**Mine survey quadcopter with a detachable sensor pod**

**Who and why**
- Mine survey crews map tunnels and stopes that people may not enter. There is no light or satellite position, water drips and dust hangs.
- Metal mines only. No explosion protection is needed.

**What it must do**
- Map walls, floor and roof with two spinning lidars at right angles.
- Show the pilot live video ahead in the dark.
- Fly 0.4 h on a charge, from a 21.6 V supply, at 1,000 W in hover.
- Lift at least 1.6 times its own weight, down to half charge.
- Run the pod alone for 2 h, for scanning by hand.

**Size and mass**
- Take-off mass 8 kg with pod, so that one person can lift it.
- Flying: at most 1,200 x 1,200 x 600 mm, rotors included.
- Packed, with propellers and pod on: at most 950 x 750 x 550 mm.
- At least 120 mm between the lowest sensor and the floor.
- Packing, battery change and pod removal need no tools.

**Must fit**
- Our lidars: 85 mm diameter, 74 mm high, 0.45 kg, 9 to 34 V, 16 W each.
- Lidar base: four M3 threads on a 44 mm square, and two 3 mm dowels on its centreline, 24 mm one side of centre and 28 mm the other.

**Volume, cost and maker**
- 30 a year.
- Build cost EUR 7,000 each, without the lidars.
- The maker is a small precision engineering shop. It has no dust extraction for cutting or drilling carbon fibre, and no money for large moulding tools.

**Design reasoning**

**Nine kilograms in a 1,200 mm square**

I add up the mass first, because everything hangs on it. My estimates are 2.6 kg for frame and avionics, 1.87 kg for the flight pack, 0.44 kg for each arm with its rotor, and 2.6 kg for the pod. That makes 8.8 kg, or 9.1 kg with cables, against a target of 8. I size the aircraft at 9.1 kg, so each rotor carries 9.1 x 9.81 / 4 = 22.3 N in hover.

Hover power falls as the propellers grow. With rotors on a 550 mm square, 20-inch propellers (508 mm) span about 1,055 mm and leave some 37 mm between discs. Fifteen-inch propellers would make a neater aircraft, but ideal power goes with 1/diameter, so they need a third more and cut the flight by a quarter. I take the 20-inch ones.

They need about 0.0264 N m for each newton of thrust: 0.59 N m in hover. A direct-drive outrunner with a 40 x 22 mm stator, wound for 300 rpm per volt, should give 0.95 N m continuously and 1.19 N m at the controller's 38 A limit. The centre of mass lies about 12 mm off the middle, so two rotors work 12/275 = 4 % harder, at 65 % of the lasting torque. No reducer is needed. At the limit each rotor lifts 45 N, and four lift twice the weight. These motor figures are estimates until a thrust stand confirms them.

The pack is 6S4P lithium-ion, 21.6 V and 20 Ah. I estimate 50 A in hover at 8.8 kg, which becomes about 53 A at 9.1 kg: 20/53 h, or 23 minutes. A fifth string of cells would bring roughly 26 minutes but add nearly half a kilogram to an aircraft that is already too heavy. I keep four.

**Arms that thrust holds open**

The span must shrink to fit the packing space, so the arms fold. If they folded upward, thrust would load the latch: 45 N at 206 mm is 9.3 N m, and at 23.6 mm from the pivot that is 390 N on a finger-operated pin. I fold them down. Thrust then presses the knuckle's shoulder against the fork's cheeks, about 20 mm above the pivot, with some 460 N. The 4 mm pivot carries that in double shear at 18 MPa. The latch holds only the arm's weight. Its 7 mm band sits in the round end of a keyhole whose slot is only 5.2 mm wide; pressing the button 3.4 mm brings the 4.5 mm stem there, and the arm is free. The knuckle is 7075 and the fork 6061, both milled.

Carbon would be the lightest arm, but each arm needs cross holes and a lead hole, and the shop can't drill it. I use eight-sided 6063 tube, 21 mm across flats with a 1 mm wall. At the knuckle's mouth the moment is 45 x 0.177 = 8 N m; with a section modulus near 380 mm³ that is 21 MPa. The flats also stop the motor from twisting round the arm. Each end of the tube is bonded and pinned by one M3 screw, with a printed plug inside so that the screw can't crush it.

The motor stands in a 45 mm aluminium can with its speed controller underneath, taped to the shoe as a heat sink. Slots lead air from the can's side vents up to the windings.

**Body and legs**

Two 2 mm plates, 30 mm apart, clamp the four forks. Taken between the plates' middles, an arm's 9.3 N m becomes a pair of 290 N forces, shared by four M3 screws in each plate. The plates have many holes, so they are aluminium too, laser-cut from 7075 sheet, and I accept the mass for now.

Legs and skids need no holes. They can be stock carbon tube, bought cut to length, then clamped and bonded. With one leg a side, splayed 20 degrees, each hides about 6 degrees of the lower lidar's view; four legs would double the number of blind sectors. For a landing at three times the weight, each leg takes 134 N. At the socket's mouth, 120 mm inboard of the skid, that is 16 N m, or 48 MPa in the 22 x 20 tube. If the skids land on their ends, 204 mm from the legs, the same load bends each leg with about 30 N m, or 91 MPa, and twists it with 9 N m, which only the clamps' friction resists. The tube's limit and the clamps' grip have to be worked out before release. Four steel M4 posts tie each leg socket to both plates.

**Keeping two lidars square**

I could fix each lidar to the pod's printed wall, but then their relative angle would follow every creep of the nylon. One bent 2 mm plate of 5052 carries both, with the inertial unit between them. It hangs from the pod's metal feet, and six seats in the shell steady it.

Soft mounts under each lidar would let them move against each other, so I isolate the whole pod. Four 15 N/mm silicone mounts carrying 2.8 kg of pod and rails give about 23 Hz. Hover is near 60 Hz, so about a fifth of the vibration passes. Two keeper bolts catch the rails if a mount tears.

Four thumb screws would hold the pod, but they mean loose parts and reaching under the aircraft. Instead its feet slide into two dovetail rails up to stop pins, and a sprung plunger drops in by itself. The crew unscrews one M12 data plug by hand, lifts the plunger and draws the pod off.

**What EUR 7,000 allows**

A moulding tool for the pod shell at, say, EUR 20,000 would add EUR 670 to each of a year's 30 aircraft. Walls, battery box, shell and lid are therefore printed in PA12 powder, with walls mostly 2 mm thick; M3 inserts are melted into the box and the shell. Only the 120 rubber bumpers justify a mould, and it is a small one. Most metal fittings are milled or turned from bar. Motors, controllers, flight computer, radios, fans and packs are bought.

**Leads, assembly and service**

Each arm's leads run inside the tube, loop under the hinge for slack and end in a coupler below the fork, so an arm comes off with the body shut. Nylon bushes line the holes they pass. The data lead is clipped beneath the battery box.

The lower plate is built up first with forks, posts, power board, walls, leg sockets and battery bay. The upper plate closes it, then come the arms, gear, flight pack and pod, and last the propellers. The pack slides in at the camera end. Its plug enters through the door's window, so the door comes off only with the aircraft dead.

**Check against the brief**

- Mass 8 kg: missed, 9.1 kg estimated. Some 1.1 kg must come out, plus what the lidar's move adds: plates bought ready drilled in carbon are a start, at more cost and with new heat sinks for the lamps, which now cool through the plates. The rest has to be worked out.
- Flight 0.4 h: missed by about a minute, and near 18 minutes with a fifth kept for landing. At 8 kg the current, which goes with mass to the power 1.5, would be about 43 A: 20/43 h, or 28 minutes, 22 with that fifth kept.
- Supply 21.6 V: met, 6 x 3.6 V. Hover at 1,000 W: missed, about 1,140 W; about 940 W at 8 kg, to be measured.
- Lift 1.6 times weight at half charge: about 1.8 estimated, to be tested.
- Pod alone 2 h: 9 Ah / 4 A = 2.25 h by calculation, to be tested.
- Scanning by hand: missed. The pod has no handle, so it is held by its shell, and at 2.6 kg it could be dropped. It needs a handle that latches onto its feet; the grip, the lock and how it stays out of both lidars' views have to be worked out.
- Flying size: met, about 1,055 x 1,055 x 505 mm of the 1,200 x 1,200 x 600 allowed.
- Packed size: met, about 830 x 655 x 460 mm with the propellers turned across their arms, inside 950 x 750 x 550.
- Floor clearance: met, 142 mm under the lower lidar, where 120 is asked.
- Lidar fit: met, with screw holes on a 44 mm square, dowel holes 24 and 28 mm from centre, an 87 mm opening for the lower one's 85 mm body, and a 72 mm slot for the front one's 70 mm foot.
- No tools for packing, battery or pod: met, by latch buttons, thumb screws on the battery door, and the pod's hand-turned plug and plunger.
- Mapping walls and floor: to be tested, since legs and skids hide some sectors.
- Mapping the roof: missed straight above the profile lidar, where the battery box and body hide it. Whether its view past the end of the body fills that gap in flight is to be tested. That lidar must stand out beyond the body, clear of the antenna; how far, and what that does to the balance, has to be worked out, and how much roof the turning propellers still hide is to be tested.
- Video in the dark: one camera and two 1,000 lm lamps, to be tested.
- Drips and dust: cover and pod lid have gaskets, but the motors are open and both housings are ventilated. To be tested.
- Build cost: not costed; the whole parts list has to be priced before release.
- 30 a year without carbon work or large moulds: met, since the carbon tubes come cut to length and only the bumpers are moulded.

Two compromises remain. Folded arms hang free, so two hook-and-loop straps, each a metre long, are packed with the aircraft: in transit one on each side goes round both arms and the leg between them. The body has no stop button. On its side, midway between two rotors, even the button's middle would be only about 50 mm from the nearest discs in plan, and a red button there would draw a hand between turning discs. The radio's motor cut stops the rotors, in flight and on the ground, and pulling the pack's plug makes the aircraft dead once they are at rest.

The model that follows doesn't have the straps, the handle, the lidar move or the lighter build yet, and the last three hold up its release.

design.py (build123d, millimetres) builds the pieces and their assembly, and ends with product, the parts list, where each made piece names the folder of its shop programs. Its other words: bodies: what moves as one, the first standing still; joins: how the copies of a body hold; joints: a tree, each at 0 in the pose drawn; stops: copies that meet at the end of a range; springs: their two ends; cables: drawn only; order: each copy with the way it comes from, and how far; show: about six seconds of the product at work; yearly: how many are made in a year; spec: the ratings, loads, sizes and flows of such a product; drives: what moves each axis; balances: it walks, flies, swims or balances. Part 1 of 4:

FILE: design.py
"""Mine survey quadcopter with folding arms and a slide-on pod that carries two spinning lidars."""
import math
from collections import defaultdict

from build123d import *


# ---------------------------------------------------------------- Screw holes and fits
CLEAR = {2: 2.4, 2.5: 2.9, 3: 3.4, 4: 4.5}
PITCH = {2: 0.4, 2.5: 0.45, 3: 0.5, 4: 0.7, 5: 0.8, 8: 0.75, 16: 1}  # M8 and M16 are fine threads
SINK_D = 9.2  # countersink for ISO 10642 M4
INSERT_D, INSERT_L, INSERT_HOLE = 4, 5.7, 7  # heat-set insert M3
LEAD_IN = 0.4
PRINT_PLAY = 0.3
WALL = 2  # printed walls
LINER_D, LINER_BORE, LINER_HOLE, LINER_LONG, LINER_SHORT = 10, 8, 10.1, 15, 6  # a nylon bush 10 x 8 lines each hole that the leads pass in an arm
LINER_CLEAR = 10.8  # where a liner goes on through a second piece
SPRING_PIN_D, SPRING_PIN_WALL = 3, 0.6  # ISO 8752

# ---------------------------------------------------------------- Layout of the airframe
ROTOR_OFFSET = 275  # rotors on a square of 550
SWEEP, DIHEDRAL, MOTOR_LEAN = 35, 6, 3  # arms from the x axis, arms upward, motors inward
ARM_REACH = 206  # pivot to motor, in plan
PLATE_T, DECK_Z, DECK_GAP = 2, 393, 30
BELLY_Z, ROOF_Z = DECK_Z - PLATE_T, DECK_Z + DECK_GAP + PLATE_T
PIVOT_RISE, ARM_RISE = 4, 15  # pivot over the lower plate, tube axis over the pivot
FOLD = 90
ROTOR_ANGLES = (-70, 86, 55, 5)  # each propeller against its arm
PARK_ANGLE = 100  # propellers across their arms for folding, so that the tips pass each other

# ---------------------------------------------------------------- Root fork (origin on the pivot, x outward)
FORK_W, FORK_GAP = 30, 14.2
FORK_BACK, FORK_FRONT, FORK_THROAT = -40, -2.4, -27
FORK_EAR_R, FORK_EAR_FILLET, FORK_FILLET = 5.5, 6.5, 3.2
FORK_FLOOR, FORK_FLOOR_END = 2, -7.1  # the heel of the folded arm meets this floor
FORK_TOP_SCREWS = [(x, y) for x in (-24, -34) for y in (-11, 11)]
FORK_FOOT_SCREWS = [(x, y) for x in (-16, -33) for y in (-11, 11)]
FORK_THREAD = 7
FORK_SLOT_W, FORK_SLOT_H, FORK_WAY_Z = 11, 21.5, 12  # the fork straddles the coupler and its leads
PIVOT_D, PIVOT_L, PIVOT_THREAD, PIVOT_HEAD_D, PIVOT_HEAD_H = 4, 20, 7, 7, 3  # shoulder screw 4 x 20, M3
PIVOT_SINK_D, PIVOT_SINK, PIVOT_NECK = 7.5, 3.5, (2.2, 1.5)
PIVOT_SEAT = PIVOT_SINK + PIVOT_L - FORK_W / 2  # the shoulder bears in both cheeks, so the neck carries no thrust
COUPLER_X = -29  # XT60I panel socket under each fork, so that a folded arm's leads turn at three diameters
COUPLER_FLANGE, COUPLER_SCREWS, COUPLER_NOSE, COUPLER_BACK, COUPLER_PLUG_L = (34, 10, 3), (-12.5, 12.5), 9, 6, 18
LEAD_D, SIGNAL_D, LEAD_Y, SIGNAL_OUT = 3.2, 2, 2.35, 2.95  # an arm's 14 AWG pair and its signal lead, from the middle of their bundle
LATCH_AT, LATCH_TRAVEL = (-14, 19), 3.4
LATCH_STEM_D, LATCH_BAND_D, LATCH_BAND_IN, LATCH_SEAT_D = 4.5, 7, 3, 7.25
LATCH_WELL_D, LATCH_WELL, LATCH_PLAY = 10, 5, 0.05
LATCH_FLANGE_D, LATCH_FLANGE_T, LATCH_THREAD, LATCH_RELIEF = 9, 1.4, 5, (2.3, 1.5)
LATCH_SLOT = (6.5, 1.5, 1)  # a driver holds the pin here while the button is screwed on
BUTTON_D, BUTTON_CUP_D, BUTTON_CUP = 9, 7, 4.1
SPRING_D, SPRING_WIRE, SPRING_COILS, SPRING_FREE = 6.2, 0.5, 4, 10.5
SPRING_FITTED = BUTTON_CUP + LATCH_TRAVEL

# ---------------------------------------------------------------- Arm (x along the tube)
TUBE_AF, TUBE_WALL, TUBE_CHAMFER, TUBE_R = 21, 1, 4.2, 5
SLEEVE_AF, SLEEVE_CHAMFER, SOCKET_PLAY = 24, 5, 0.3
TONGUE_W = SLEEVE_AF - 2 * SLEEVE_CHAMFER
KNUCKLE_END, KNUCKLE_SEAT, KNUCKLE_SCREW = 32, 4.5, 19.5
KNUCKLE_BOSS_R, TONGUE_R, KEYHOLE_W, KNUCKLE_FILLET = 4.5, 6.5, 5.2, 2.1
HEEL_DROP, HEEL_W, GUSSET_END, EAR_RELIEF = 10, 3, 22, 6
LEAD_HOLE_X = 11.2
ARM_LENGTH = (ARM_REACH + ARM_RISE * math.sin(math.radians(DIHEDRAL))) / math.cos(math.radians(DIHEDRAL))
SHOE_END, SHOE_SEAT, SHOE_SCREW, SHOE_NECK = -52, -26, -40, -18.5  # from the motor's axis
SHOE_R, SHOE_CENTRE, SHOE_FILLET, SHOE_CHAMFER = 21.5, -0.5, 5.5, 1.5
SHOE_DROP, SHOE_GRIP, SHOE_SPOT_D = 7, 3.5, 6.5
SHOE_TILT = DIHEDRAL - MOTOR_LEAN
SHOE_PORT_Z = 1.5
TUBE_L = ARM_LENGTH + SHOE_SEAT - KNUCKLE_SEAT
TUBE_SCREWS = (KNUCKLE_SCREW - KNUCKLE_SEAT, TUBE_L - SHOE_SEAT + SHOE_SCREW)
PLUG_L, PLUG_WINDOW, PLUG_STRUT_D, PLUG_PLAY = 9, 11, 7, 0.25

# ---------------------------------------------------------------- Controller can, lamp, motor, propeller (z up the rotor's axis)
CAN_D, CAN_H, CAN_WALL, CAN_TOP, CAN_PLAY = 45, 21.5, 2, 2.5, 0.2
CAN_WELL, CAN_RECESS = 5, 2  # the motor's base stands in a well of the can, and its end turns in a wider recess
CAN_SEAT = CAN_H - CAN_WELL
CAN_ROOM_H = CAN_SEAT - CAN_TOP
CAN_SCREWS = [(x, y) for x in (-12, 12) for y in (-12, 12)]
CAN_ROOM_W, CAN_FILLET, CAN_THREAD = 17, 3.2, 8
CAN_PORT_W, CAN_PORT_H = 11, 13.5
VENT_W, VENT_L, VENT_FLOOR = 1.5, 9, 17
VENTS = [(x, z) for x in (-5.5, 5.5) for z in (11.4, 14.6, 17.8)]
PHASE_Y, PHASE_PITCH, PHASE_SLOT_W = 17.7, 3.5, 4.6  # a slot on each side leads air from the vents up to the motor, and its three bullet plugs pass one
LENS_R, LENS_BACK, LENS_W, LENS_H = 23.5, 18, 26, 16
LENS_ROOM, LENS_ROOM_R = (12, 11, 1.8), 1.6
LAMP_BOARD, LAMP_PADS = (15, 14, 1), [(-1.5, -3.6), (1.5, -3.6)]
LAMP_NOTCH, LAMP_NOTCH_TOP = (16, 4.6), 15.3  # in the can's ceiling, for the lamp board's upper edge
ESC_SIZE, ESC_PAD, ESC_BULLETS = (15, 32, 6.5), 0.5, [(5, y) for y in (-4, 1.5, 7)]
MOTOR_D, MOTOR_H, MOTOR_RING_H, MOTOR_CAP_D, MOTOR_SKIRT, MOTOR_SEAM = 45, 33, 27.5, 41, 5.5, 25
MOTOR_SCREWS = [(12.5, 0), (0, 12.5), (-12.5, 0), (0, -12.5)]  # motor base: four M3 on a 25 circle
MOTOR_BASE_D, MOTOR_BASE_T, MOTOR_TUBE_D = 32, 4, 14
STATOR_D, STATOR_H, STATOR_Z, STATOR_TEETH, MAGNETS = 40, 22, 5.5, 18, 24
YOKE_T, TOOTH_TIP, END_TURN = 2.5, 0.7, 1.3
TOOTH_W, SLOT_MOUTH, COIL_R, COIL_ANGLE = 2, 2.4, (10.1, 18.6), 9  # each coil fills so many degrees to either side of its tooth
MAGNET_W, MAGNET_T, FLUX_RING_T = 4.2, 1, 1.25
SHAFT_D, SHAFT_STUB, BEARING_D, BEARING_W, BEARING_Z = 5, 3.5, 11, 5, (2, 22.5)  # size 685
BELL_SPOKES, BELL_THREAD, BELL_SILL = 6, 5, 28
ADAPTER_D, ADAPTER_H, ADAPTER_BORE, ADAPTER_SINK_D, ADAPTER_SINK = 22, 10.5, 4.5, 6, 5
ADAPTER_SCREWS = [(0, -7), (0, 7)]
PILOT_D, PILOT_H, PROP_SCREWS = 4, 3, [(-6, 0), (6, 0)]  # propeller seat: two M3 at 12 round a 4 pilot
PROP_D, PROP_HUB_H, CLAMP_D, CLAMP_T = 508, 6, 20, 2
# Radius, leading edge, trailing edge, blade angle, thickness
BLADE = [(8, 7, -7, 2, 5), (18, 7.5, -7.5, 10, 4.6), (34, 8.5, -10, 19, 4), (56, 11, -19, 20, 3.6), (80, 14, -26, 17, 3.3),
         (120, 16, -25, 13, 2.8), (170, 15, -18, 10, 2.2), (220, 12, -10, 8, 1.6), (245, 10, -7, 7, 1.3), (PROP_D / 2, 4, -5, 7, 0.9)]

# ---------------------------------------------------------------- Centre body
END_WALL = [(0, 153), (12, 153), (27, 165), (54, 165), (67, 161), (75, 154)]  # outer face, half
SIDE_WALL = [(135, 0), (135, 45), (100, 112), (93, 128.4)]
PLATE_NOSE = [(0, 156), (13, 156), (28, 168), (55, 168), (69, 164)]
PLATE_FLANK = [(103, 113), (138, 46), (138, 0)]
PLATE_BREAK = 0.3  # chamfer on both faces of the rim and the windows, for hands and leads
PLATE_FILLET, LOWER_TAB_END, UPPER_TAB_END, UPPER_NOTCH = 2.5, -10.5, -3, -18
END_POST, SIDE_POST, POST_RING_D, POST_AF = (60, 156), (109, 82), 10, 5.5
BOX_POST = (69, 60)
POST_STUD, POST_THREAD, DRIVER_HOLE = 6, 8, 6
LEG_POST_AF, LEG_POST_STUD = 7, 8  # steel M4 posts tie each leg to both plates
STRAIN_RELIEF_BUSH_HOLE = 10  # panel hole, diameter
STRAIN_RELIEF_BUSH_FLATS = 9  # panel hole, across its two flats
STRAIN_RELIEF_BUSH_PANEL = 2  # thickest panel; the thinnest is 0.8
STRAIN_RELIEF_BUSH_HEAD = 13  # head, largest width
STRAIN_RELIEF_BUSH_HEAD_T = 5.6  # head stands out from the panel
STRAIN_RELIEF_BUSH_LENGTH = 14  # length in all
STRAIN_RELIEF_BUSH_CORD_W = 5  # cord width
STRAIN_RELIEF_BUSH_CORD_H = 5  # cord height; equal to the width if round
LOWER_WINDOW, LOWER_WINDOW_Y, WINDOW_R = (76, 52), (-67, 0, 67), 8
UPPER_WINDOW, UPPER_WINDOW_Y, UPPER_GROMMET_Y = (92, 34), (-84, 84), 52
BATTERY_WAY, RADIO_WAY = (57, 84), (-61, 76)
LINK_WAY = (-55, -138)
FAN_X, MID_Z = 40.5, DECK_Z + DECK_GAP / 2
FAN, POD_FAN = (25, 20, 2.8, 22.6, 14), (50, 40, 4.3, 47.2, 25)  # side, pitch of the holes, hole, bore, hub
FAN_T, FAN_BLADES, FAN_ARM, FILTER_T = 10, 7, 1.8, 4
FAN_BOSS, POD_FAN_BOSS, SMALL_PILOT = (5, 7), (7, 10), 1.7  # diameter and length; hole for a 2.2 tapping screw
POD_FAN_PILOT = 2.7
SMA_HOLE, ANTENNA_L, ANTENNA_HEAD_D, ANTENNA_RISE = 6.5, 62, 16, 4  # SMA bulkhead
CAMERA_W, CAMERA_L, CAMERA_LENS_D, CAMERA_EAR = 19, 16, 14, 3  # 19 mm camera
LAMP_THREAD, SENSOR_THREAD, SENSOR_Y, POWER_BUTTON_THREAD = 16, 12, 25, 16
LAMP_BLOCK = (22, 10)  # leads each work lamp's heat into both plates
COVER_PLAN = [(0, 118), (13, 118), (55, 111), (63.5, 98), (63.5, 0)]
COVER_H, COVER_SHOULDER, COVER_TAB, COVER_PANEL = 31, (8, 13), (12, 4.5), (23, 24, 0.5)
COVER_SEAL = (-1, 4)  # edges of the cover's gasket, inward from its outside
CONTROLLER, CONTROLLER_PAD = (44, 62, 17), 3
RECEIVER, RECEIVER_AT = (18, 32, 7), (-40, 0)
VIDEO, VIDEO_AT, VIDEO_SCREWS = (36, 36, 9), (8, -118), [(-15.25, -15.25), (15.25, 15.25)]  # 30.5 pattern
POWER_BOARD, POWER_BOARD_X, POWER_BOARD_LIFT = (112, 72, 1.6), 7, 8
POWER_BOARD_SCREWS = [(x, y) for x in (-50, 38) for y in (-30, 30)]
ARM_SOCKETS = [(x, y) for x, y in ((17, -1), (-27, -1), (-27, 1), (17, 1))]  # x on the board, and the edge
XT60, XT60_PLUG_L, XT60_PINS, XT60_LEGS, XT60_HOLE = (15.6, 17, 8.2), 9, 7.2, 15, 2.7
POWER_PLUGS = {"controller": (-46, 10), "video": (-46, -10), "fan": (-5, -30), "right lamp": (1, 30), "left lamp": (-11, 31), "camera": (-46, -20)}
TERMINALS, TERMINAL, TERMINAL_PINS, TERMINAL_HOLE = [(34, 18), (49, 0)], (10, 10, 6.5), 4.435, 1.85  # M5 board terminals, plus and minus
LUG_PALM, LUG_BARREL, LUG_REACH = (11, 2), (6.8, 9), 20.5  # ring terminal 10 mm2

# ---------------------------------------------------------------- Landing gear (z up the leg, x outward)
SKID_X, SPLAY, SKID_D, LEG_D, GEAR_WALL = 231, 20, 16, 22, 1
BUMPER_D, BUMPER_BALL_D, BUMPER_Y, BUMPER_BACK, BUMPER_GRIP = 35, 32, 204, 24, 1
BUMPER_RIBS, BUMPER_CORE_D = [(-6, 35), (-12.5, 35), (-19, 31)], 27
BUMPER_DIMPLES, BUMPER_DIMPLE_R, BUMPER_DIMPLE, BUMPER_DIMPLE_ANGLE = 4, 4, 0.8, 30
SKID_L = 2 * BUMPER_Y
LEG_SPAN = (BELLY_Z - BUMPER_D / 2) / math.cos(math.radians(SPLAY))  # skid axis to lower plate
LEG_TOP_X = SKID_X - LEG_SPAN * math.sin(math.radians(SPLAY))
SOCKET_D, SOCKET_L, SOCKET_BORE, SOCKET_HEAD, SOCKET_HEAD_T, SOCKET_FILLET = 28, 48, 32, (32, 34), 15, 5.5
SOCKET_SCREWS, SOCKET_THREAD = [(x, y) for x in (-10, 10) for y in (-12, 12)], 7.5
LUG_X, LUG_Z, LUG_R, LUG_W, SLIT = 21, 6, 5.5, 18, 1.5
SAW_D, SAW_AT = 50, (34, 10)  # run-out of the socket's slit
CROSS_SLIT_Z, CROSS_SLIT_X = 13, -2  # frees the socket's two jaws from its barrel
SOCKET_CLAMP_PLAY, CLAMP_PLAY = 0.1, 0.2  # milled, printed
TEE_D, TEE_H, TEE_SEAT, TEE_SLEEVE_D, TEE_SLEEVE_L, TEE_LUG_X = 27, 44, 11, 21, 62, 19.5
TEE_SLIT, TEE_SLIT_L, LOCK_NUT_H = 2, 26, 5
LEG_L = LEG_SPAN - (SOCKET_L - SOCKET_BORE) - TEE_SEAT
LEVER_HEAD_D, LEVER_HEAD_H, LEVER_SHANK, LEVER_THREAD, LEVER_PIN_L = 9, 14, 18, 11, 24
LEVER_PIN_Z, LEVER_KEY, LEVER_KEY_DEPTH, LEVER_KEY_HOLE = 8.5, 3, 2.5, 3.2  # the lever swings 2 clear of the clamp's barrel; hexagon socket

# ---------------------------------------------------------------- Battery box
BOX_HALF, BOX_Z, BOX_FLOOR, BOX_BACK, BOX_SEAM, BOX_CORNER = 75, 340, 2.5, 115, -88, 5
NOSE = [(51, -125), (BOX_HALF, -95)]
NOSE_SLOTS, NOSE_SLOT = (0.25, 0.65), (3, 36)
NOSE_SCREW, NOSE_LUG = (66, -79), (12, 8)
NOSE_TIE, NOSE_RIB_W = (50, 119), 8  # the pack bears on the nose, so two screws tie its top, and the rib between them, to the lower plate
NOSE_PEG_X, NOSE_PEG_D, NOSE_PEG_H = 36, 4, 3  # two pegs on the rib line these screws up, and take the shear if they slip
BOX_BOSS_D, BOX_BOSS_L = 8.4, 12  # round the inserts under the lower plate
DOOR_HALF, DOOR_T, DOOR_RIB, DOOR_BOSS, DOOR_SCREW, PACK_PAD_X = 61, 3, 9, (9, 11), (55.5, 362), 31  # the door shuts the far end
THUMB_L, THUMB_THREAD = 16, 5.3
PACK, PACK_PAD, PACK_FOAM, PACK_SQUEEZE = (90, 232, 45), (24, 36), 5, 1.3  # 24 cells 21700 take 86.4 x 211 x 43.2; fuse and protection lie in the far end
PACK_Z, PACK_BACK = BOX_Z + BOX_FLOOR, NOSE[0][1] + WALL + PACK_FOAM - PACK_SQUEEZE + PACK[1]  # the door presses the pack onto two foam pads in the nose
PACK_GUIDES, PACK_LIP = (-42, 60), 6
GUIDE_L, GUIDE_RAMP, MOUTH_RAMP = 10, (4, 12), (5, 14)  # ramps, across and along, lead the pack in
QS8, QS8_POLES, QS8_L, QS8_PLUG, QS8_Z = (14, 27), 13, 16, (6, 26), PACK_Z + PACK[2] / 2  # QS8 battery connector
PACK_LEAD_D, PACK_LEAD_X = 5.5, 66  # 8 AWG; a notch beside the door grips the leads
RADIO, RADIO_Y, RADIO_Z, RADIO_SCREWS = (62, 42, 10), 80, BOX_Z - 4, [(-20, 0), (20, 0)]
CLIP_D, CLIP_BORE, CLIP_W, CLIP_GAP = 11, 6.4, 4.5, 4  # clips of the pod's link lead
NOSE_CLIPS, SIDE_CLIPS = [(-41, -116, 331), (54, -113, 330)], [(68, y, 335) for y in (20, 95)]

# ---------------------------------------------------------------- Pod mount
ISOLATOR_D, ISOLATOR_H, ISOLATOR_PLATE, ISOLATOR_NUT, ISOLATOR_Y = 15, 15, 1.5, 4, (-56, 88)
RAIL_X, RAIL_W, RAIL_H, RAIL_Y = 49, 26, 9, (-72, 170)
RAIL_Z = BOX_Z - ISOLATOR_H - RAIL_H
DOVE_W, DOVE_H, DOVE_ANGLE, DOVE_LAND, DOVE_PLAY = 17.6, 4.5, 60, 0.5, 0.5
DOVE_FLARE = (2.5, 12)  # the rail's mouth opens by so much a side, over this length
KEEPER_OUT, KEEPER_Y, KEEPER, KEEPER_WASHER, KEEPER_HOLE = 3, 44, (6, 20), (11, 0.8), 8.5  # bolts that catch the rails if an isolator tears
FOOT, FOOT_SCREW, FOOT_CATCH, FOOT_Y = (20, 40), -8, 3, (-60, 134)  # FOOT_Y: the screws
FOOT_TAIL, FOOT_NOSE = (1.5, 3), (4.5, 16)  # tapers in plan, across and along
FOOT_RAMP, FOOT_RAMP_ANGLE = 6, 25  # lifts the plunger's pin as the pod is pushed home
LID_RIB_PLAY, LID_RIB_W, LID_RIB_NOSE = 0.5, 6, (2.5, 10)  # ribs between the feet carry the pod while it slides in
LID_HEEL, LID_HEEL_TOP = (18, 6.5), 321.5  # heels ahead of the near feet meet the rails if the pod is offered the wrong way round
CATCH_PIN, CATCH_TRAVEL, CATCH_THREAD, CATCH_REACH, CATCH_HEX, CATCH_KNOB = 4, 4, 8, 4, (10, 5), (21, 11)  # mini index plunger M8x0.75
CATCH_Y, CATCH_Z = FOOT_Y[1] - FOOT_SCREW + FOOT_CATCH, RAIL_Z + RAIL_H
STOP_PIN_L = 14
STOP_PIN_Y = FOOT_Y[1] - FOOT_SCREW + FOOT[1] / 2 + SPRING_PIN_D / 2
POD_TRAVEL = 235

# ---------------------------------------------------------------- Pod
POD_HALF, POD_FRONT, POD_BACK, POD_CORNER = 66.5, -80, 200, 12
POD_KEEL, POD_CHINE, POD_BILGE, POD_KEEL_HALF, POD_CHIN = 203, 229, (55, 217.5), 40, -35
LID_HOLE_D, LID_SINK_D, LID_SINK = 4, 7, 1.2  # wide, for two long printed pieces
LID_Z, LID_H, GASKET_T, GASKET_SQUEEZE, LID_KEY = 306, 4, 2, 0.7, 0.8
POD_RIM = LID_Z - GASKET_T + GASKET_SQUEEZE
POD_BAND, POD_BAND_Z, POD_SKIRT_Z, POD_POST_R = 1.5, 290, 244, 6
LID_BOSS_D, LID_STOP_D, LID_BACK = 10, 7, POD_BACK - POD_POST_R + POD_BAND  # the lid seats on the stops, which set the gasket's squeeze
LID_SCREWS = [(x, y) for x in (-62, 62) for y in (POD_FRONT + POD_POST_R, 10, 94, LID_BACK)] + [(x, LID_BACK) for x in (-22, 22)]
PLINTH_HALF, PLINTH_FRONT, PLINTH_Z = 56.5, 56, 195.5
BROW_R, BROW_L = 49, 6
OUTLET, OUTLET_Z, POD_FAN_Z = (62, 5), 210, 250
BLISTER, BLISTER_AT, BLISTER_RIBS, BLISTER_RIB = (26, 44, 24), (-62.5, 8, 220), (-62, -60, -58), (1, 0.6, 7)
BAND_PAD, BAND_PAD_Y = (1.5, 30, 11), -45  # raised panel on the band's right side
USB, USB_SCREWS = (17, 9, 20), 14  # USB 3 type A socket
PORT_AT, PORT_THREAD, POWER_BUTTON_AT, LIDAR_WAY_AT, TETHER_AT = (-30, 267), 16, (20, 266), (-46, 266), (-62, 287)  # y, z
LINK_AT, LINK_THREAD, LINK_FLANGE, LINK_TAIL = (42, 280), 16, (20, 4), 15  # x, z; M12 A panel socket in the far wall
LINK_MATE, LINK_REACH, LINK_RING, LINK_BOOT_D, LINK_TURN, LINK_ARM = 12, 8.5, (20, 5.5), 19, 21.5, 29  # M12 A angled plug
LIDAR_D, LIDAR_H, LIDAR_FOOT_D, LIDAR_FOOT, LIDAR_BASE_H = 85, 74, 70, 2.5, 21
LIDAR_WINDOW_D, LIDAR_WINDOW_H, LIDAR_CAP_D, LIDAR_CAP_H = 77, 28, 80, 12
LIDAR_FINS, LIDAR_FIN_T, LIDAR_FIN_ROOT, LIDAR_CAP_SCREW_R, LIDAR_RECESS = 24, 2.4, 19, 31, (30, 0.3)
LIDAR_SCREWS, LIDAR_PINS, LIDAR_PIN_D = [(x, y) for x in (-22, 22) for y in (-22, 22)], [(0, -24), (0, 28)], 3
LIDAR_PORT_Z, LIDAR_PORT_D, LIDAR_PLUG = 10.5, 12, (47, 60, 87)  # M12 circular connector
FRONT_LIDAR_Z, LOWER_LIDAR_Y, LIDAR_PLAY = 266, 148, 1
LIDAR_SLOT_W, LID_TONGUE_Z = LIDAR_FOOT_D + 2 * LIDAR_PLAY, 280  # the front lidar drops into a slot, which a tongue of the lid shuts
BRACKET_T, BRACKET_BEND_R, BRACKET_KNEE_Z, BRACKET_SLOPE = 2, 2, 232, 30
BRACKET_Y, BRACKET_Z = POD_FRONT + WALL, PLINTH_Z + LIDAR_BASE_H
BRACKET_HALF, BRACKET_EAR_HALF, BRACKET_TOP_HALF, BRACKET_TOP_END, BRACKET_END = 50, 54, 56.5, -52, 180
POD_PACK, POD_PACK_Y, POD_PACK_LIFT = (76, 98, 45), 3, PACK_FOAM - PACK_SQUEEZE  # 8 cells 21700 take 70.2 x 86.4 x 43.2; it stands on foam, off the warm bracket
BRACKET_WAIST, BRACKET_WINDOWS = (54, 62, 92, 108), [(POD_PACK_Y, 50, 50), (LOWER_LIDAR_Y, 30, 30)]  # y of the waist's four corners; y, width, length
CHASSIS_SCREWS, CHASSIS_BOSS_D = [(side * x, y) for side in (-1, 1) for x, y in ((44, -40), (44, 47), (48, 174))], 9  # seat the bracket in the shell
FLOOR_Z = BRACKET_Z + BRACKET_T
CLINCH = {3: (4.2, 6.3, 1.5), 4: (5.4, 7.9, 2)}  # hole, body, height
PILLAR_D, PILLAR_THREAD, PILLAR_SPIGOT = 10, 12, (7, LID_H - LID_KEY)  # the spigot meets the foot through the lid
CRADLE_SCREWS, CRADLE_FOOT, CRADLE_BOSS = [(x, y) for x in (-44.5, 44.5) for y in (-30, 30)], (10, 2.5), (7, 8)
POD_BOARD, POD_BOARD_Y = (72, 50, 1.6), -20
POD_BOARD_SCREWS = [(x, y) for x in (-32, 32) for y in (-21, 21)]
POD_PLUGS = {"pack": (-21, -19), "button": (6, -2.5), "front lidar": (17, -19), "lower lidar": (31, -8), "computer": (19, 20), "switch": (5, 20), "fan": (-7, 20), "inertial": (-20, 20)}
SWITCH, SWITCH_Y, SWITCH_SCREWS = (56, 34, 8), 27, [(-24, 0), (24, 0)]
IMU, IMU_Y, IMU_SCREWS = (38, 22, 11), 67, [(-15, 0), (15, 0)]
COMPUTER, COMPUTER_Y, COMPUTER_LIFT = (64, 90, 34), 125, 8
COMPUTER_SCREWS = [(x, y) for x in (-28, 28) for y in (-40, 40)]
SSD, SSD_Y, SSD_DROP, SSD_GRIP = (42, 22, 0.8), -20, 2.5, 4  # M.2 2242 card in its socket under the computer

UP = (Align.CENTER, Align.CENTER, Align.MIN)
DOWN = (Align.CENTER, Align.CENTER, Align.MAX)
X, Y, Z = Vector(1, 0, 0), Vector(0, 1, 0), Vector(0, 0, 1)


# ================================================================ Features that many pieces share
def sin(angle):
    return math.sin(math.radians(angle))


def cos(angle):
    return math.cos(math.radians(angle))


def tan(angle):
    return math.tan(math.radians(angle))


def facing(at, way):
    """A place whose z points along way."""
    return Plane(Vector(at), z_dir=Vector(way)).location


def quarters(x, y):
    return [(x, -y), (-x, -y), (-x, y), (x, y)]


def boss(at, way, d, length, mode=Mode.ADD):
    add(Solid.make_cylinder(d / 2, length, Plane(Vector(at), z_dir=Vector(way))), mode=mode)


def bore(at, way, d, depth):
    boss(at, way, d, depth, Mode.SUBTRACT)


def sink(at, way, d):
    """A 90 degree countersink or lead-in, d across at its mouth."""
    add(Solid.make_cone(d / 2, 0, d / 2, Plane(Vector(at), z_dir=Vector(way))), mode=Mode.SUBTRACT)


def tap(at, way, d, depth):
    """A blind thread, with its tap drill four pitches deeper."""
    bore(at, way, d, depth)
    bore(at, way, d - PITCH[d], depth + 4 * PITCH[d])


def block(x, y, z, mode=Mode.ADD):
    """A box between two x, two y and two z."""
    (x0, x1), (y0, y1), (z0, z1) = sorted(x), sorted(y), sorted(z)
    add(Solid.make_box(x1 - x0, y1 - y0, z1 - z0, Plane((x0, y0, z0))), mode=mode)


def outline(points, radius=0, plane=Plane.XY):
    """A closed polygon on a plane; a point's third number rounds that corner, radius all the others."""
    area = sum(a[0] * b[1] - a[1] * b[0] for a, b in zip(points, [*points[1:], points[0]]))
    points, corners = list(points if area > 0 else points[::-1]), []
    for before, p, after in zip([points[-1], *points], points, [*points[1:], points[0]]):
        at, r = Vector(*p[:2]), p[2] if len(p) > 2 else radius
        u, v = (Vector(*before[:2]) - at).normalized(), (Vector(*after[:2]) - at).normalized()
        half = u.get_angle(v) / 2
        corners.append((at + u * r / tan(half), at + (u + v).normalized() * (r / sin(half) - r), at + v * r / tan(half)) if r else (at, at, at))
    with BuildSketch() as sketch:
        with BuildLine():
            for (start, middle, end), following in zip(corners, corners[1:] + corners[:1]):
                if (end - start).length > 1e-6:
                    ThreePointArc(start, middle, end)
                if (following[0] - end).length > 1e-6:
                    Line(end, following[0])
        make_face()
    return plane * sketch.sketch


def turned(points):
    """Revolves a half section of (radius, z) about z."""
    revolve(outline(points, plane=Plane.XZ), Axis.Z)


def both_sides(half):
    """A line of points from x = 0 outward, with its mirror image before it."""
    return [(-p[0], *p[1:]) for p in half[::-1] if p[0]] + [p for p in half if p[0]]


def all_round(quarter):
    """A quarter outline from the y axis to the x axis, mirrored into the whole."""
    half = both_sides([p for p in quarter if p[1]])
    return half + [(p[0], -p[1], *p[2:]) for p in half[::-1]]


def strip(points, width):
    """The outline of a wall that lies to the right of a line of points."""
    line = [Vector(*p) for p in points]
    normals = [(b - a).normalized().cross(Z) for a, b in zip(line, line[1:])]
    mitres = [normals[0], *((m + n) / (1 + m.dot(n)) for m, n in zip(normals, normals[1:])), normals[-1]]
    return outline([*points, *[tuple(p + m * width)[:2] for p, m in zip(line, mitres)][::-1]])


def across_y(y=0):
    """The plane of a side view at y: x to the right, z up."""
    return Plane((0, y, 0), X, -Y)


def across_x(x=0):
    """The plane of a section at x: y to the right, z up."""
    return Plane((x, 0, 0), Y, X)


def octagon(across, corner, radius=0, x=0, z=0):
    h, c = across / 2, across / 2 - corner
    return outline([(a, b + z) for a, b in ((h, -c), (h, c), (c, h), (-c, h), (-h, c), (-h, -c), (-c, -h), (c, -h))], radius, across_x(x))


def tube_section(grow=0, x=0, z=0):
    """The arm tube's outside, grown all round."""
    return octagon(TUBE_AF + 2 * grow, TUBE_CHAMFER + grow * (2 - math.sqrt(2)), TUBE_R + grow, x, z)


# Frames: each fork on the body, the arm in its fork, the shoe on the arm, the can on the shoe.
PIVOT_XY = (ROTOR_OFFSET - ARM_REACH * cos(SWEEP), ROTOR_OFFSET - ARM_REACH * sin(SWEEP))
FORKS = [Location((*at, DECK_Z + PIVOT_RISE), (0, 0, turn)) for at, turn in zip(quarters(*PIVOT_XY), (-SWEEP, 180 + SWEEP, 180 - SWEEP, SWEEP))]
ARM_IN_FORK = Location((0, 0, 0), (0, -DIHEDRAL, 0))
SHOE_ON_ARM = Location((ARM_LENGTH, 0, ARM_RISE))
CAN_ON_SHOE = Location((0, 0, 0), (0, SHOE_TILT, 0)) * Location((0, 0, -SHOE_DROP))


def point(frame, x=0, y=0, z=0):
    return (frame * Location((x, y, z))).position


def way(frame, x=0, y=0, z=0):
    return point(frame, x, y, z) - frame.position


def plan(frame, x, y):
    return tuple(point(frame, x, y))[:2]


def in_knuckle(x, z):
    """A point of the fork's side view, as the raised knuckle sees it."""
    return x * cos(DIHEDRAL) + z * sin(DIHEDRAL), z * cos(DIHEDRAL) - x * sin(DIHEDRAL)


# ================================================================ Folding arm
def fork_side(y=0):
    low, high = -PIVOT_RISE, DECK_GAP - PIVOT_RISE
    with BuildSketch() as side:
        add(outline([(FORK_BACK, low), (FORK_FRONT, low), (FORK_FRONT, high), (FORK_BACK, high)]))
        Circle(FORK_EAR_R)
        fillet(side.vertices().sort_by_distance((FORK_FRONT, FORK_EAR_R, 0))[0], FORK_EAR_FILLET)
        fillet(side.vertices().sort_by_distance((-FORK_EAR_R, low, 0))[0], FORK_EAR_FILLET)
    return across_y(y) * side.sketch


def fork_throat(x=FORK_THROAT):
    half, low = FORK_GAP / 2, FORK_FLOOR - PIVOT_RISE
    return outline([(-half, low, FORK_FILLET), (half, low, FORK_FILLET), (half, DECK_GAP + 6), (-half, DECK_GAP + 6)], plane=across_x(x))


def fork_slot(z=-PIVOT_RISE):
    """Room for the coupler and its leads, open to the foot and the back."""
    with BuildSketch(Plane.XY.offset(z)) as slot:
        with Locations((FORK_BACK, 0)):
            SlotOverall(2 * (COUPLER_X - FORK_BACK) + COUPLER_FLANGE[0] + FORK_SLOT_W - COUPLER_FLANGE[1], FORK_SLOT_W)
    return slot.sketch


def make_root_fork():
    half, (lx, lz) = FORK_W / 2, LATCH_AT
    with BuildPart() as fork:
        extrude(fork_side(), half, both=True)
        extrude(fork_throat(), -FORK_BACK, dir=X, mode=Mode.SUBTRACT)
        block((FORK_FLOOR_END, 2 * FORK_EAR_R), (-FORK_GAP / 2, FORK_GAP / 2), (-2 * FORK_EAR_R, DECK_GAP), Mode.SUBTRACT)
        bore((0, -half, 0), Y, PIVOT_SINK_D, PIVOT_SINK)
        bore((0, -half, 0), Y, PIVOT_D, half + PIVOT_SEAT)
        bore((0, 0, 0), Y, 3, half)
        bore((lx, -half, lz), Y, LATCH_STEM_D, half)
        bore((lx, 0, lz), Y, LATCH_BAND_D, half)
        for side in (-1, 1):
            bore((lx, side * half, lz), Y * -side, LATCH_WELL_D, LATCH_WELL)
        sink((lx, half - LATCH_WELL, lz), -Y, LATCH_BAND_D + 2 * LEAD_IN)
        sink((0, PIVOT_SINK - half, 0), Y, PIVOT_D + 2 * LEAD_IN)
        extrude(fork_slot(), FORK_SLOT_H, dir=Z, mode=Mode.SUBTRACT)
        for x, y in FORK_TOP_SCREWS:
            tap((x, y, DECK_GAP - PIVOT_RISE), -Z, 3, FORK_THREAD)
        for x, y in FORK_FOOT_SCREWS:
            tap((x, y, -PIVOT_RISE), Z, 3, FORK_THREAD)
    return fork.part


def knuckle_sleeve_side(y=0):
    """The sleeve from the side: its shoulder bears on the fork's cheeks and takes the thrust."""
    low, high = ARM_RISE - SLEEVE_AF / 2, ARM_RISE + SLEEVE_AF / 2
    top = (FORK_FRONT / cos(DIHEDRAL) + high * tan(DIHEDRAL), high)
    with BuildSketch() as side:
        add(outline([(KNUCKLE_END, low), (KNUCKLE_END, high), top, in_knuckle(FORK_FRONT, 11.5), (low, low)]))
        Circle(EAR_RELIEF, mode=Mode.SUBTRACT)
    return across_y(y) * side.sketch


def knuckle_side(y=0):
    """The whole knuckle from the side: sleeve, tongue, pivot boss, heel and gusset."""
    (lx, lz), low, high = LATCH_AT, ARM_RISE - SLEEVE_AF / 2, ARM_RISE + SLEEVE_AF / 2
    top = (FORK_FRONT / cos(DIHEDRAL) + high * tan(DIHEDRAL), high)
    back = math.degrees(math.atan2(lz, lx) + math.acos((KNUCKLE_BOSS_R - TONGUE_R) / math.hypot(lx, lz)))
    tip = lambda angle: in_knuckle(lx + TONGUE_R * cos(angle), lz + TONGUE_R * sin(angle))
    hub = lambda angle: in_knuckle(KNUCKLE_BOSS_R * cos(angle), KNUCKLE_BOSS_R * sin(angle))
    heel = in_knuckle(PIVOT_RISE, -KNUCKLE_BOSS_R)
    with BuildSketch() as side:
        with BuildLine():
            Polyline(hub(270), heel, in_knuckle(PIVOT_RISE, -HEEL_DROP), in_knuckle(PIVOT_RISE + HEEL_W, -HEEL_DROP), (GUSSET_END, low), (KNUCKLE_END, low), (KNUCKLE_END, high), top, tip(96))
            ThreePointArc(tip(96), tip(160), tip(back))
            Line(tip(back), hub(back))
            ThreePointArc(hub(back), hub(250), hub(270))
        make_face()
        fillet(side.vertices().sort_by_distance((*heel, 0))[0], KNUCKLE_FILLET)
        fillet(side.vertices().sort_by_distance((GUSSET_END, low, 0))[0], SHOE_FILLET)
    return across_y(y) * side.sketch


def keyhole(y=0):
    """The way of the latch pin's stem out of the tongue."""
    lx, lz = in_knuckle(*LATCH_AT)
    with BuildSketch() as slot:
        with Locations(Location((lx, lz), math.degrees(math.atan2(lz, lx)) + 97) * Location((TONGUE_R, 0))):
            SlotCenterToCenter(2 * TONGUE_R, KEYHOLE_W)
    return across_y(y) * slot.sketch


def tube_socket(mouth, seat, z=0):
    """The socket of an arm tube, with its lead-in."""
    inward = X if seat > mouth else -X
    extrude(tube_section(SOCKET_PLAY / 2, mouth, z), abs(seat - mouth), dir=inward, mode=Mode.SUBTRACT)
    loft([tube_section(SOCKET_PLAY / 2 + LEAD_IN, mouth, z), tube_section(SOCKET_PLAY / 2 - LEAD_IN, mouth + 2 * LEAD_IN * inward.X, z)], ruled=True, mode=Mode.SUBTRACT)


def make_knuckle():
    lx, lz = in_knuckle(*LATCH_AT)
    with BuildPart() as knuckle:
        extrude(octagon(SLEEVE_AF, SLEEVE_CHAMFER, x=KNUCKLE_END, z=ARM_RISE), 2 * KNUCKLE_END, dir=-X)
        extrude(knuckle_sleeve_side(), SLEEVE_AF, both=True, mode=Mode.INTERSECT)
        extrude(knuckle_side(), TONGUE_W / 2, both=True)
        tube_socket(KNUCKLE_END, KNUCKLE_SEAT, ARM_RISE)
        extrude(keyhole(), TONGUE_W, both=True, mode=Mode.SUBTRACT)
        bore((lx, TONGUE_W / 2, lz), -Y, LATCH_SEAT_D, LATCH_BAND_IN + 0.3)
        bore((0, -TONGUE_W, 0), Y, PIVOT_D, 2 * TONGUE_W)
        sink((0, -TONGUE_W / 2, 0), Y, PIVOT_D + 2 * LEAD_IN)
        bore((KNUCKLE_SCREW, -SLEEVE_AF / 2, ARM_RISE), Y, CLEAR[3], SLEEVE_AF)
        bore((LEAD_HOLE_X, 0, ARM_RISE), -Z, LINER_HOLE, 2 * ARM_RISE)
    return knuckle.part


def latch_pin_section():
    """Radius and z from the flange's seat; the band locks the tongue, the stem lets it pass."""
    band = LATCH_BAND_IN + FORK_W / 2 - LATCH_WELL - TONGUE_W / 2
    stem = FORK_W - 2 * LATCH_WELL + SPRING_FITTED
    rs, rb, rf, (relief_d, relief) = (LATCH_STEM_D - LATCH_PLAY) / 2, (LATCH_BAND_D - LATCH_PLAY) / 2, LATCH_FLANGE_D / 2, LATCH_RELIEF
    end = stem + LATCH_THREAD
    return [(0, end), (1.5 - LEAD_IN, end), (1.5, end - LEAD_IN), (1.5, stem + relief), (relief_d / 2, stem + relief), (relief_d / 2, stem), (rs, stem), (rs, band),
            (rb - 0.3, band), (rb, band - 0.3), (rb, 0), (rf, 0), (rf, -LATCH_FLANGE_T), (0, -LATCH_FLANGE_T)]


def make_latch_pin():
    with BuildPart() as pin:
        turned(latch_pin_section())
        with BuildSketch(Plane.XY.offset(-LATCH_FLANGE_T)):
            SlotOverall(*LATCH_SLOT[:2])
        extrude(amount=LATCH_SLOT[2], mode=Mode.SUBTRACT)
    return pin.part


def make_latch_button():
    with BuildPart() as button:
        Cylinder(BUTTON_D / 2, BUTTON_CUP + LATCH_THREAD, align=UP)
        chamfer(button.edges().group_by(Axis.Z)[-1], 2 * LEAD_IN)
        bore((0, 0, 0), Z, BUTTON_CUP_D, BUTTON_CUP)
        bore((0, 0, 0), Z, 3, BUTTON_CUP + LATCH_THREAD)
    return button.part


def make_latch_spring():
    with BuildPart() as spring:
        Cylinder(SPRING_D / 2, SPRING_FITTED, align=UP)
        bore((0, 0, 0), Z, SPRING_D - 2 * SPRING_WIRE, SPRING_FITTED)
    return spring.part


def make_arm_tube():
    with BuildPart() as tube:
        extrude(tube_section(), TUBE_L, dir=X)
        extrude(tube_section(-TUBE_WALL), TUBE_L, dir=X, mode=Mode.SUBTRACT)
        for x in TUBE_SCREWS:
            bore((x, -TUBE_AF, 0), Y, CLEAR[3], 2 * TUBE_AF)
        bore((LEAD_HOLE_X - KNUCKLE_SEAT, 0, 0), -Z, LINER_CLEAR, TUBE_AF)
    return tube.part


def make_tube_plug():
    # Carries the insert for the screw that pins a bonded sleeve, and lets the leads pass
    with BuildPart() as plug:
        extrude(tube_section(-TUBE_WALL - PLUG_PLAY), PLUG_L / 2, both=True)
        Box(PLUG_L, PLUG_WINDOW, TUBE_AF, mode=Mode.SUBTRACT)
        boss((0, -PLUG_WINDOW / 2, 0), Y, PLUG_STRUT_D, PLUG_WINDOW)
        bore((0, -TUBE_AF, 0), Y, CLEAR[3], 2 * TUBE_AF)
        bore((0, TUBE_AF / 2 - TUBE_WALL - PLUG_PLAY, 0), -Y, INSERT_D, INSERT_HOLE)
    return plug.part


def shoe_plan(z=0):
    with BuildSketch() as sole:
        with Locations((SHOE_CENTRE, 0)):
            Circle(SHOE_R)
        Rectangle(-SHOE_END, SLEEVE_AF, align=(Align.MAX, Align.CENTER))
        fillet(sole.vertices().filter_by(lambda v: SHOE_END < v.X < 0), SHOE_FILLET)
    return Plane.XY.offset(z) * sole.sketch

def make_motor_shoe():
    seat, up = CAN_ON_SHOE.position, way(CAN_ON_SHOE, z=1)
    with BuildPart() as shoe:
        extrude(shoe_plan(-SLEEVE_AF / 2), SLEEVE_AF / 2)
        chamfer(shoe.edges().group_by(Axis.Z)[0], SHOE_CHAMFER)
        block((SHOE_NECK, CAN_D), (-CAN_D, CAN_D), (-CAN_D, CAN_D), Mode.INTERSECT)
        bore(seat, up, 2 * CAN_D, SLEEVE_AF)
        extrude(octagon(SLEEVE_AF, SLEEVE_CHAMFER, x=SHOE_END), SHOE_NECK - SHOE_END, dir=X)
        bore(seat, up, CAN_D + 2 * CAN_PLAY, SLEEVE_AF)
        tube_socket(SHOE_END, SHOE_SEAT)
        bore((SHOE_SEAT, 0, SHOE_PORT_Z), X, LINER_HOLE, SHOE_NECK - SHOE_SEAT)
        bore((SHOE_SCREW, -SLEEVE_AF / 2, 0), Y, CLEAR[3], SLEEVE_AF)
        for x, y in CAN_SCREWS:
            bore(point(CAN_ON_SHOE, x, y), -up, CLEAR[3], SLEEVE_AF)
            bore(point(CAN_ON_SHOE, x, y, -SHOE_GRIP), -up, SHOE_SPOT_D, SLEEVE_AF)
    return shoe.part


def can_room():
    with BuildSketch() as room:
        Rectangle(CAN_D, CAN_ROOM_W)
        Rectangle(CAN_ROOM_W, CAN_D)
        Circle(CAN_D / 2 - CAN_WALL, mode=Mode.INTERSECT)
        fillet(room.vertices().filter_by(lambda v: abs(v.X) > 1 and abs(v.Y) > 1), CAN_FILLET)
    return room.sketch


def can_well():
    """Radius and z, from the rim down to the motor's seat; the well centres the motor's base."""
    wide, pilot, step = CAN_D / 2 - CAN_WALL, (MOTOR_BASE_D + CAN_PLAY) / 2, CAN_H - CAN_RECESS
    return [(wide, CAN_H), (wide, step), (pilot + LEAD_IN, step), (pilot, step - LEAD_IN), (pilot, CAN_SEAT), (0, CAN_SEAT)]


def phase_slot(side):
    with BuildSketch(Plane.XY.offset(CAN_ROOM_H)) as slot:
        with Locations((0, side * PHASE_Y)):
            SlotCenterToCenter(2 * PHASE_PITCH, PHASE_SLOT_W)
    return slot.sketch


def lamp_notch():
    with BuildSketch(Plane.XY.offset(CAN_ROOM_H)) as notch:
        with Locations((LENS_BACK, 0)):
            SlotOverall(*LAMP_NOTCH, rotation=90)
    return notch.sketch


def make_controller_can():
    with BuildPart() as can:
        Cylinder(CAN_D / 2, CAN_H, align=UP)
        chamfer(can.edges().filter_by(GeomType.CIRCLE), LEAD_IN)
        revolve(outline([(0, CAN_H), *can_well()], plane=Plane.XZ), Axis.Z, mode=Mode.SUBTRACT)
        extrude(can_room(), CAN_ROOM_H, mode=Mode.SUBTRACT)
        block((LENS_BACK, CAN_D), (-CAN_D, CAN_D), (0, LENS_H), Mode.SUBTRACT)
        extrude(lamp_notch(), LAMP_NOTCH_TOP - CAN_ROOM_H, mode=Mode.SUBTRACT)
        block((-CAN_D, 0), (-CAN_PORT_W / 2, CAN_PORT_W / 2), (0, CAN_PORT_H), Mode.SUBTRACT)
        for side in (-1, 1):
            with BuildSketch(across_y(side * VENT_FLOOR)):
                with Locations(*VENTS):
                    SlotOverall(VENT_L, VENT_W)
            extrude(amount=CAN_D / 2, dir=Y * side, mode=Mode.SUBTRACT)
            extrude(phase_slot(side), CAN_H - CAN_ROOM_H, mode=Mode.SUBTRACT)
        for x, y in CAN_SCREWS:
            tap((x, y, 0), Z, 3, CAN_THREAD)
        for x, y in MOTOR_SCREWS:
            bore((x, y, CAN_SEAT), -Z, CLEAR[3], CAN_TOP)
    return can.part


def lens_plan():
    with BuildSketch() as lens:
        Circle(LENS_R)
        with Locations((LENS_BACK, 0)):
            Rectangle(LENS_R, LENS_W, align=(Align.MIN, Align.CENTER), mode=Mode.INTERSECT)
    return lens.sketch


def lens_room():
    with BuildSketch(across_x(LENS_BACK)) as room:
        with Locations((0, LENS_H / 2)):
            RectangleRounded(*LENS_ROOM[:2], LENS_ROOM_R)
    return room.sketch


def make_tip_lens():
    with BuildPart() as lens:
        extrude(lens_plan(), LENS_H - 0.1)
        extrude(lens_room(), LENS_ROOM[2], dir=X, mode=Mode.SUBTRACT)
    return lens.part


def bare_board(size, screws=(), hole=3.2, corner=2):
    with BuildPart() as board:
        with BuildSketch():
            RectangleRounded(*size[:2], corner)
        extrude(amount=size[2])
        for x, y in screws:
            bore((x, y, 0), Z, hole, size[2])
    return board.part


def make_lamp_board():
    return bare_board(LAMP_BOARD, corner=1)


def make_speed_controller():
    w, l, h = ESC_SIZE
    deck = ESC_PAD + 3.5
    with BuildPart() as esc:
        Box(w, l, deck, align=UP)
        with Locations(*[(-3.5, y, deck) for y in (-11, -4, 3)]):
            Box(5, 6, h - deck, align=UP)
        with Locations((0, 12.5, deck)):
            Box(12, 5, h - deck, align=UP)
        for x, y in ESC_BULLETS:
            boss((x, y, deck), Z, 4.5, h - deck)
    return esc.part


# ---------------------------------------------------------------- Outrunner motor, bought whole
def make_motor_base():
    top = BEARING_Z[1] + BEARING_W
    with BuildPart() as base:
        Cylinder(MOTOR_BASE_D / 2, MOTOR_BASE_T, align=UP)
        chamfer(base.edges().group_by(Axis.Z)[0], LEAD_IN)
        Cylinder(MOTOR_TUBE_D / 2, top, align=UP)
        bore((0, 0, 0), Z, BEARING_D - 2, top)
        bore((0, 0, 0), Z, BEARING_D, BEARING_Z[0] + BEARING_W)
        bore((0, 0, top), -Z, BEARING_D, BEARING_W)
        for x, y in MOTOR_SCREWS:
            bore((x, y, 0), Z, 3, MOTOR_BASE_T)
    return base.part


def make_motor_stator():
    r = STATOR_D / 2
    with BuildPart() as stator:
        with BuildSketch(Plane.XY.offset(STATOR_Z)):
            Circle(r)
            Circle(r - TOOTH_TIP, mode=Mode.SUBTRACT)
            with PolarLocations(r, STATOR_TEETH, 180 / STATOR_TEETH):
                Rectangle(4, SLOT_MOUTH, mode=Mode.SUBTRACT)
            with PolarLocations(r / 2 + 3.5, STATOR_TEETH):
                Rectangle(12, TOOTH_W)
            Circle(MOTOR_TUBE_D / 2 + YOKE_T)
            Circle(MOTOR_TUBE_D / 2, mode=Mode.SUBTRACT)
        extrude(amount=STATOR_H)
    return stator.part


def make_motor_winding():
    low = STATOR_Z - END_TURN
    flank = [(r, r * tan(COIL_ANGLE)) for r in COIL_R]
    with BuildPart() as coil:
        extrude(outline([(x, -y) for x, y in flank] + flank[::-1], plane=Plane.XY.offset(low)), STATOR_H + 2 * END_TURN)
        block((0, STATOR_D), (-TOOTH_W / 2, TOOTH_W / 2), (STATOR_Z, STATOR_Z + STATOR_H), Mode.SUBTRACT)
    with BuildPart() as winding:
        with PolarLocations(0, STATOR_TEETH):
            add(coil.part)
        turned([(16, low), (18, low), (18, low + 1), (16, low + 1)])
    return winding.part


def make_motor_bearing():
    r, mid = BEARING_D / 2, (BEARING_D + SHAFT_D) / 4
    with BuildPart() as bearing:
        turned([(SHAFT_D / 2, 0), (mid - 0.6, 0), (mid - 0.6, 0.3), (mid + 0.6, 0.3), (mid + 0.6, 0), (r, 0), (r, BEARING_W), (mid + 0.6, BEARING_W),
                (mid + 0.6, BEARING_W - 0.3), (mid - 0.6, BEARING_W - 0.3), (mid - 0.6, BEARING_W), (SHAFT_D / 2, BEARING_W)])
    return bearing.part


def make_motor_bell():
    r, cap, hub = MOTOR_D / 2, MOTOR_CAP_D / 2, MOTOR_H - BELL_THREAD
    with BuildPart() as bell:
        turned([(r - FLUX_RING_T, MOTOR_SKIRT), (r, MOTOR_SKIRT), (r, MOTOR_SEAM - 0.3), (r - 0.3, MOTOR_SEAM), (r, MOTOR_SEAM + 0.3),
                (r, MOTOR_RING_H - 0.6), (r - 0.6, MOTOR_RING_H), (cap + 1, MOTOR_H - 1.6), (cap - 1, MOTOR_H), (SHAFT_D / 2, MOTOR_H),
                (SHAFT_D / 2, hub - 0.45), (3.4, hub - 0.45), (3.4, hub), (9.5, hub), (9.5, hub + END_TURN), (11, MOTOR_H - 2), (cap - 1, MOTOR_H - 2), (r - 2.2, MOTOR_RING_H), (r - FLUX_RING_T, MOTOR_RING_H)])
        with BuildSketch(Plane.XY.offset(BELL_SILL)):
            with PolarLocations(r, BELL_SPOKES, 15):
                RectangleRounded(19, 14, 3)
        extrude(amount=3.4, mode=Mode.SUBTRACT)
        with BuildSketch(Plane.XY.offset(BELL_SILL)):
            with PolarLocations(15.8, BELL_SPOKES, 15):
                RectangleRounded(5.6, 11, 2.5)
        extrude(amount=MOTOR_H, mode=Mode.SUBTRACT)
        with BuildSketch(Plane.XY.offset(STATOR_Z)):
            with PolarLocations(r - FLUX_RING_T - MAGNET_T, MAGNETS):
                Rectangle(MAGNET_T + 0.05, MAGNET_W, align=(Align.MIN, Align.CENTER))
        extrude(amount=STATOR_H)
        for x, y in ADAPTER_SCREWS:
            bore((x, y, MOTOR_H), -Z, 3, BELL_THREAD)
    return bell.part


def make_motor_shaft():
    r, top = SHAFT_D / 2 - 0.01, MOTOR_H + SHAFT_STUB
    with BuildPart() as shaft:
        turned([(0, 0.5), (r, 0.5), (r, 1.2), (3.4, 1.2), (3.4, BEARING_Z[0] - 0.05), (r, BEARING_Z[0] - 0.05), (r, top - LEAD_IN), (r - LEAD_IN, top), (0, top)])
    return shaft.part


def adapter_section():
    r, pilot, top = ADAPTER_D / 2, (PILOT_D - 0.05) / 2, ADAPTER_H + PILOT_H
    return [(0, top), (pilot - LEAD_IN, top), (pilot, top - LEAD_IN), (pilot, ADAPTER_H), (r - LEAD_IN, ADAPTER_H), (r, ADAPTER_H - LEAD_IN), (r, 0), (0, 0)]


def make_hub_adapter():
    with BuildPart() as adapter:
        turned(adapter_section())
        bore((0, 0, 0), Z, SHAFT_D, ADAPTER_BORE)
        sink((0, 0, 0), Z, SHAFT_D + 2 * LEAD_IN)
        for x, y in ADAPTER_SCREWS:
            bore((x, y, 0), Z, CLEAR[3], ADAPTER_H)
            bore((x, y, ADAPTER_H), -Z, ADAPTER_SINK_D, ADAPTER_SINK)
        for x, y in PROP_SCREWS:
            bore((x, y, 0), Z, 3, ADAPTER_H)
    return adapter.part


def make_clamp_plate():
    with BuildPart() as plate:
        Cylinder(CLAMP_D / 2, CLAMP_T, align=UP)
        for x, y in PROP_SCREWS:
            bore((x, y, 0), Z, CLEAR[3], CLAMP_T)
    return plate.part


def propeller(hand):
    """hand 1 lifts when it turns anticlockwise from above."""
    with BuildPart() as blade:
        for r, lead, trail, angle, thick in BLADE:
            camber = 0 if r < 20 else 0.03 * (lead - trail)
            at = lambda share, off: (hand * (y := lead + (trail - lead) * share), PROP_HUB_H / 2 + y * tan(angle) + off)
            with BuildSketch(across_x(r)):
                with BuildLine():
                    Spline(at(0, 0), at(0.08, 0.4 * camber + 0.36 * thick), at(0.35, camber + thick / 2), at(0.7, 0.7 * camber + 0.33 * thick), at(1, 0.2))
                    Line(at(1, 0.2), at(1, -0.2))
                    Spline(at(1, -0.2), at(0.7, 0.7 * camber - 0.33 * thick), at(0.35, camber - thick / 2), at(0.08, 0.4 * camber - 0.36 * thick), at(0, 0))
                make_face()
        loft()
    with BuildPart() as prop:
        Cylinder(ADAPTER_D / 2, PROP_HUB_H, align=UP)
        with PolarLocations(0, 2):
            add(blade.part)
        bore((0, 0, 0), Z, PILOT_D, PROP_HUB_H)
        for x, y in PROP_SCREWS:
            bore((x, y, 0), Z, 3.2, PROP_HUB_H)
    return prop.part


def make_propeller_ccw():
    return propeller(1)


def make_propeller_cw():
    return propeller(-1)


# ================================================================ Centre body
def plate_outline(tab, window, window_y):
    """Rim and windows. tab: the end of the plate at a fork, as points of the fork's plan from its left cheek to its right."""
    side = FORK_W / 2 + 1
    points = [(FORK_THROAT + 4, side), *tab, (FORK_THROAT + 4, -side)]
    with BuildSketch() as shape:
        add(outline(all_round([*PLATE_NOSE, *[plan(FORKS[3], x, y) for x, y in points], *PLATE_FLANK]), PLATE_FILLET))
        with Locations(*[(0, y) for y in window_y]):
            RectangleRounded(*window, WINDOW_R, mode=Mode.SUBTRACT)
    return shape.sketch


def lower_outline():
    return plate_outline([(LOWER_TAB_END, FORK_W / 2 + 1), (LOWER_TAB_END, -FORK_W / 2 - 1)], LOWER_WINDOW, LOWER_WINDOW_Y)


def upper_outline():
    side, gap = FORK_W / 2 + 1, FORK_GAP / 2 + 0.5
    tab = [(UPPER_TAB_END, side), (UPPER_TAB_END, gap), (UPPER_NOTCH, gap), (UPPER_NOTCH, -gap), (UPPER_TAB_END, -gap), (UPPER_TAB_END, -side)]
    return plate_outline(tab, UPPER_WINDOW, UPPER_WINDOW_Y)


GROMMETS = {"Battery grommet": (25, 19, 31), "Roof grommet": (20, 15, 25), "Small grommet": (12, 8, 16)}  # hole, bore, flange
WALL_POSTS = quarters(*END_POST) + quarters(*SIDE_POST)
LEG_POSTS = [(side * (LEG_TOP_X + x), y) for side in (1, -1) for x, y in SOCKET_SCREWS]
BOX_POSTS = quarters(*BOX_POST)
NOSE_TIES, NOSE_PEGS = quarters(*NOSE_TIE)[:2], quarters(NOSE_PEG_X, NOSE_TIE[1])[:2]
KEEPERS = [(side * (RAIL_X + KEEPER_OUT), KEEPER_Y) for side in (-1, 1)]
LAMP_BLOCKS = [(side * FAN_X, END_WALL[2][1] - WALL - LAMP_BLOCK[1] / 2) for side in (1, -1)]
COUPLERS = [fork * Location((COUPLER_X, 0, -PIVOT_RISE), (0, 0, 180)) for fork in FORKS]  # an XT60's chamfered end is its minus pole; it points inward, to the white lead
BOARD_POSTS = [(POWER_BOARD_X + x, y) for x, y in POWER_BOARD_SCREWS]
VIDEO_POSTS = [(VIDEO_AT[0] + x, VIDEO_AT[1] + y) for x, y in VIDEO_SCREWS]
BOTH_PLATES = WALL_POSTS + BOX_POSTS + LAMP_BLOCKS
LOWER_HOLES = {CLEAR[3]: BOTH_PLATES + BOARD_POSTS + VIDEO_POSTS + [plan(f, *p) for f in FORKS for p in FORK_FOOT_SCREWS] + [plan(c, x, 0) for c in COUPLERS for x in COUPLER_SCREWS],
               LID_HOLE_D: NOSE_TIES, CLEAR[4]: LEG_POSTS + NOSE_PEGS, GROMMETS["Battery grommet"][0]: [BATTERY_WAY], GROMMETS["Small grommet"][0]: [RADIO_WAY], DRIVER_HOLE: KEEPERS}  # a long key reaches the keepers
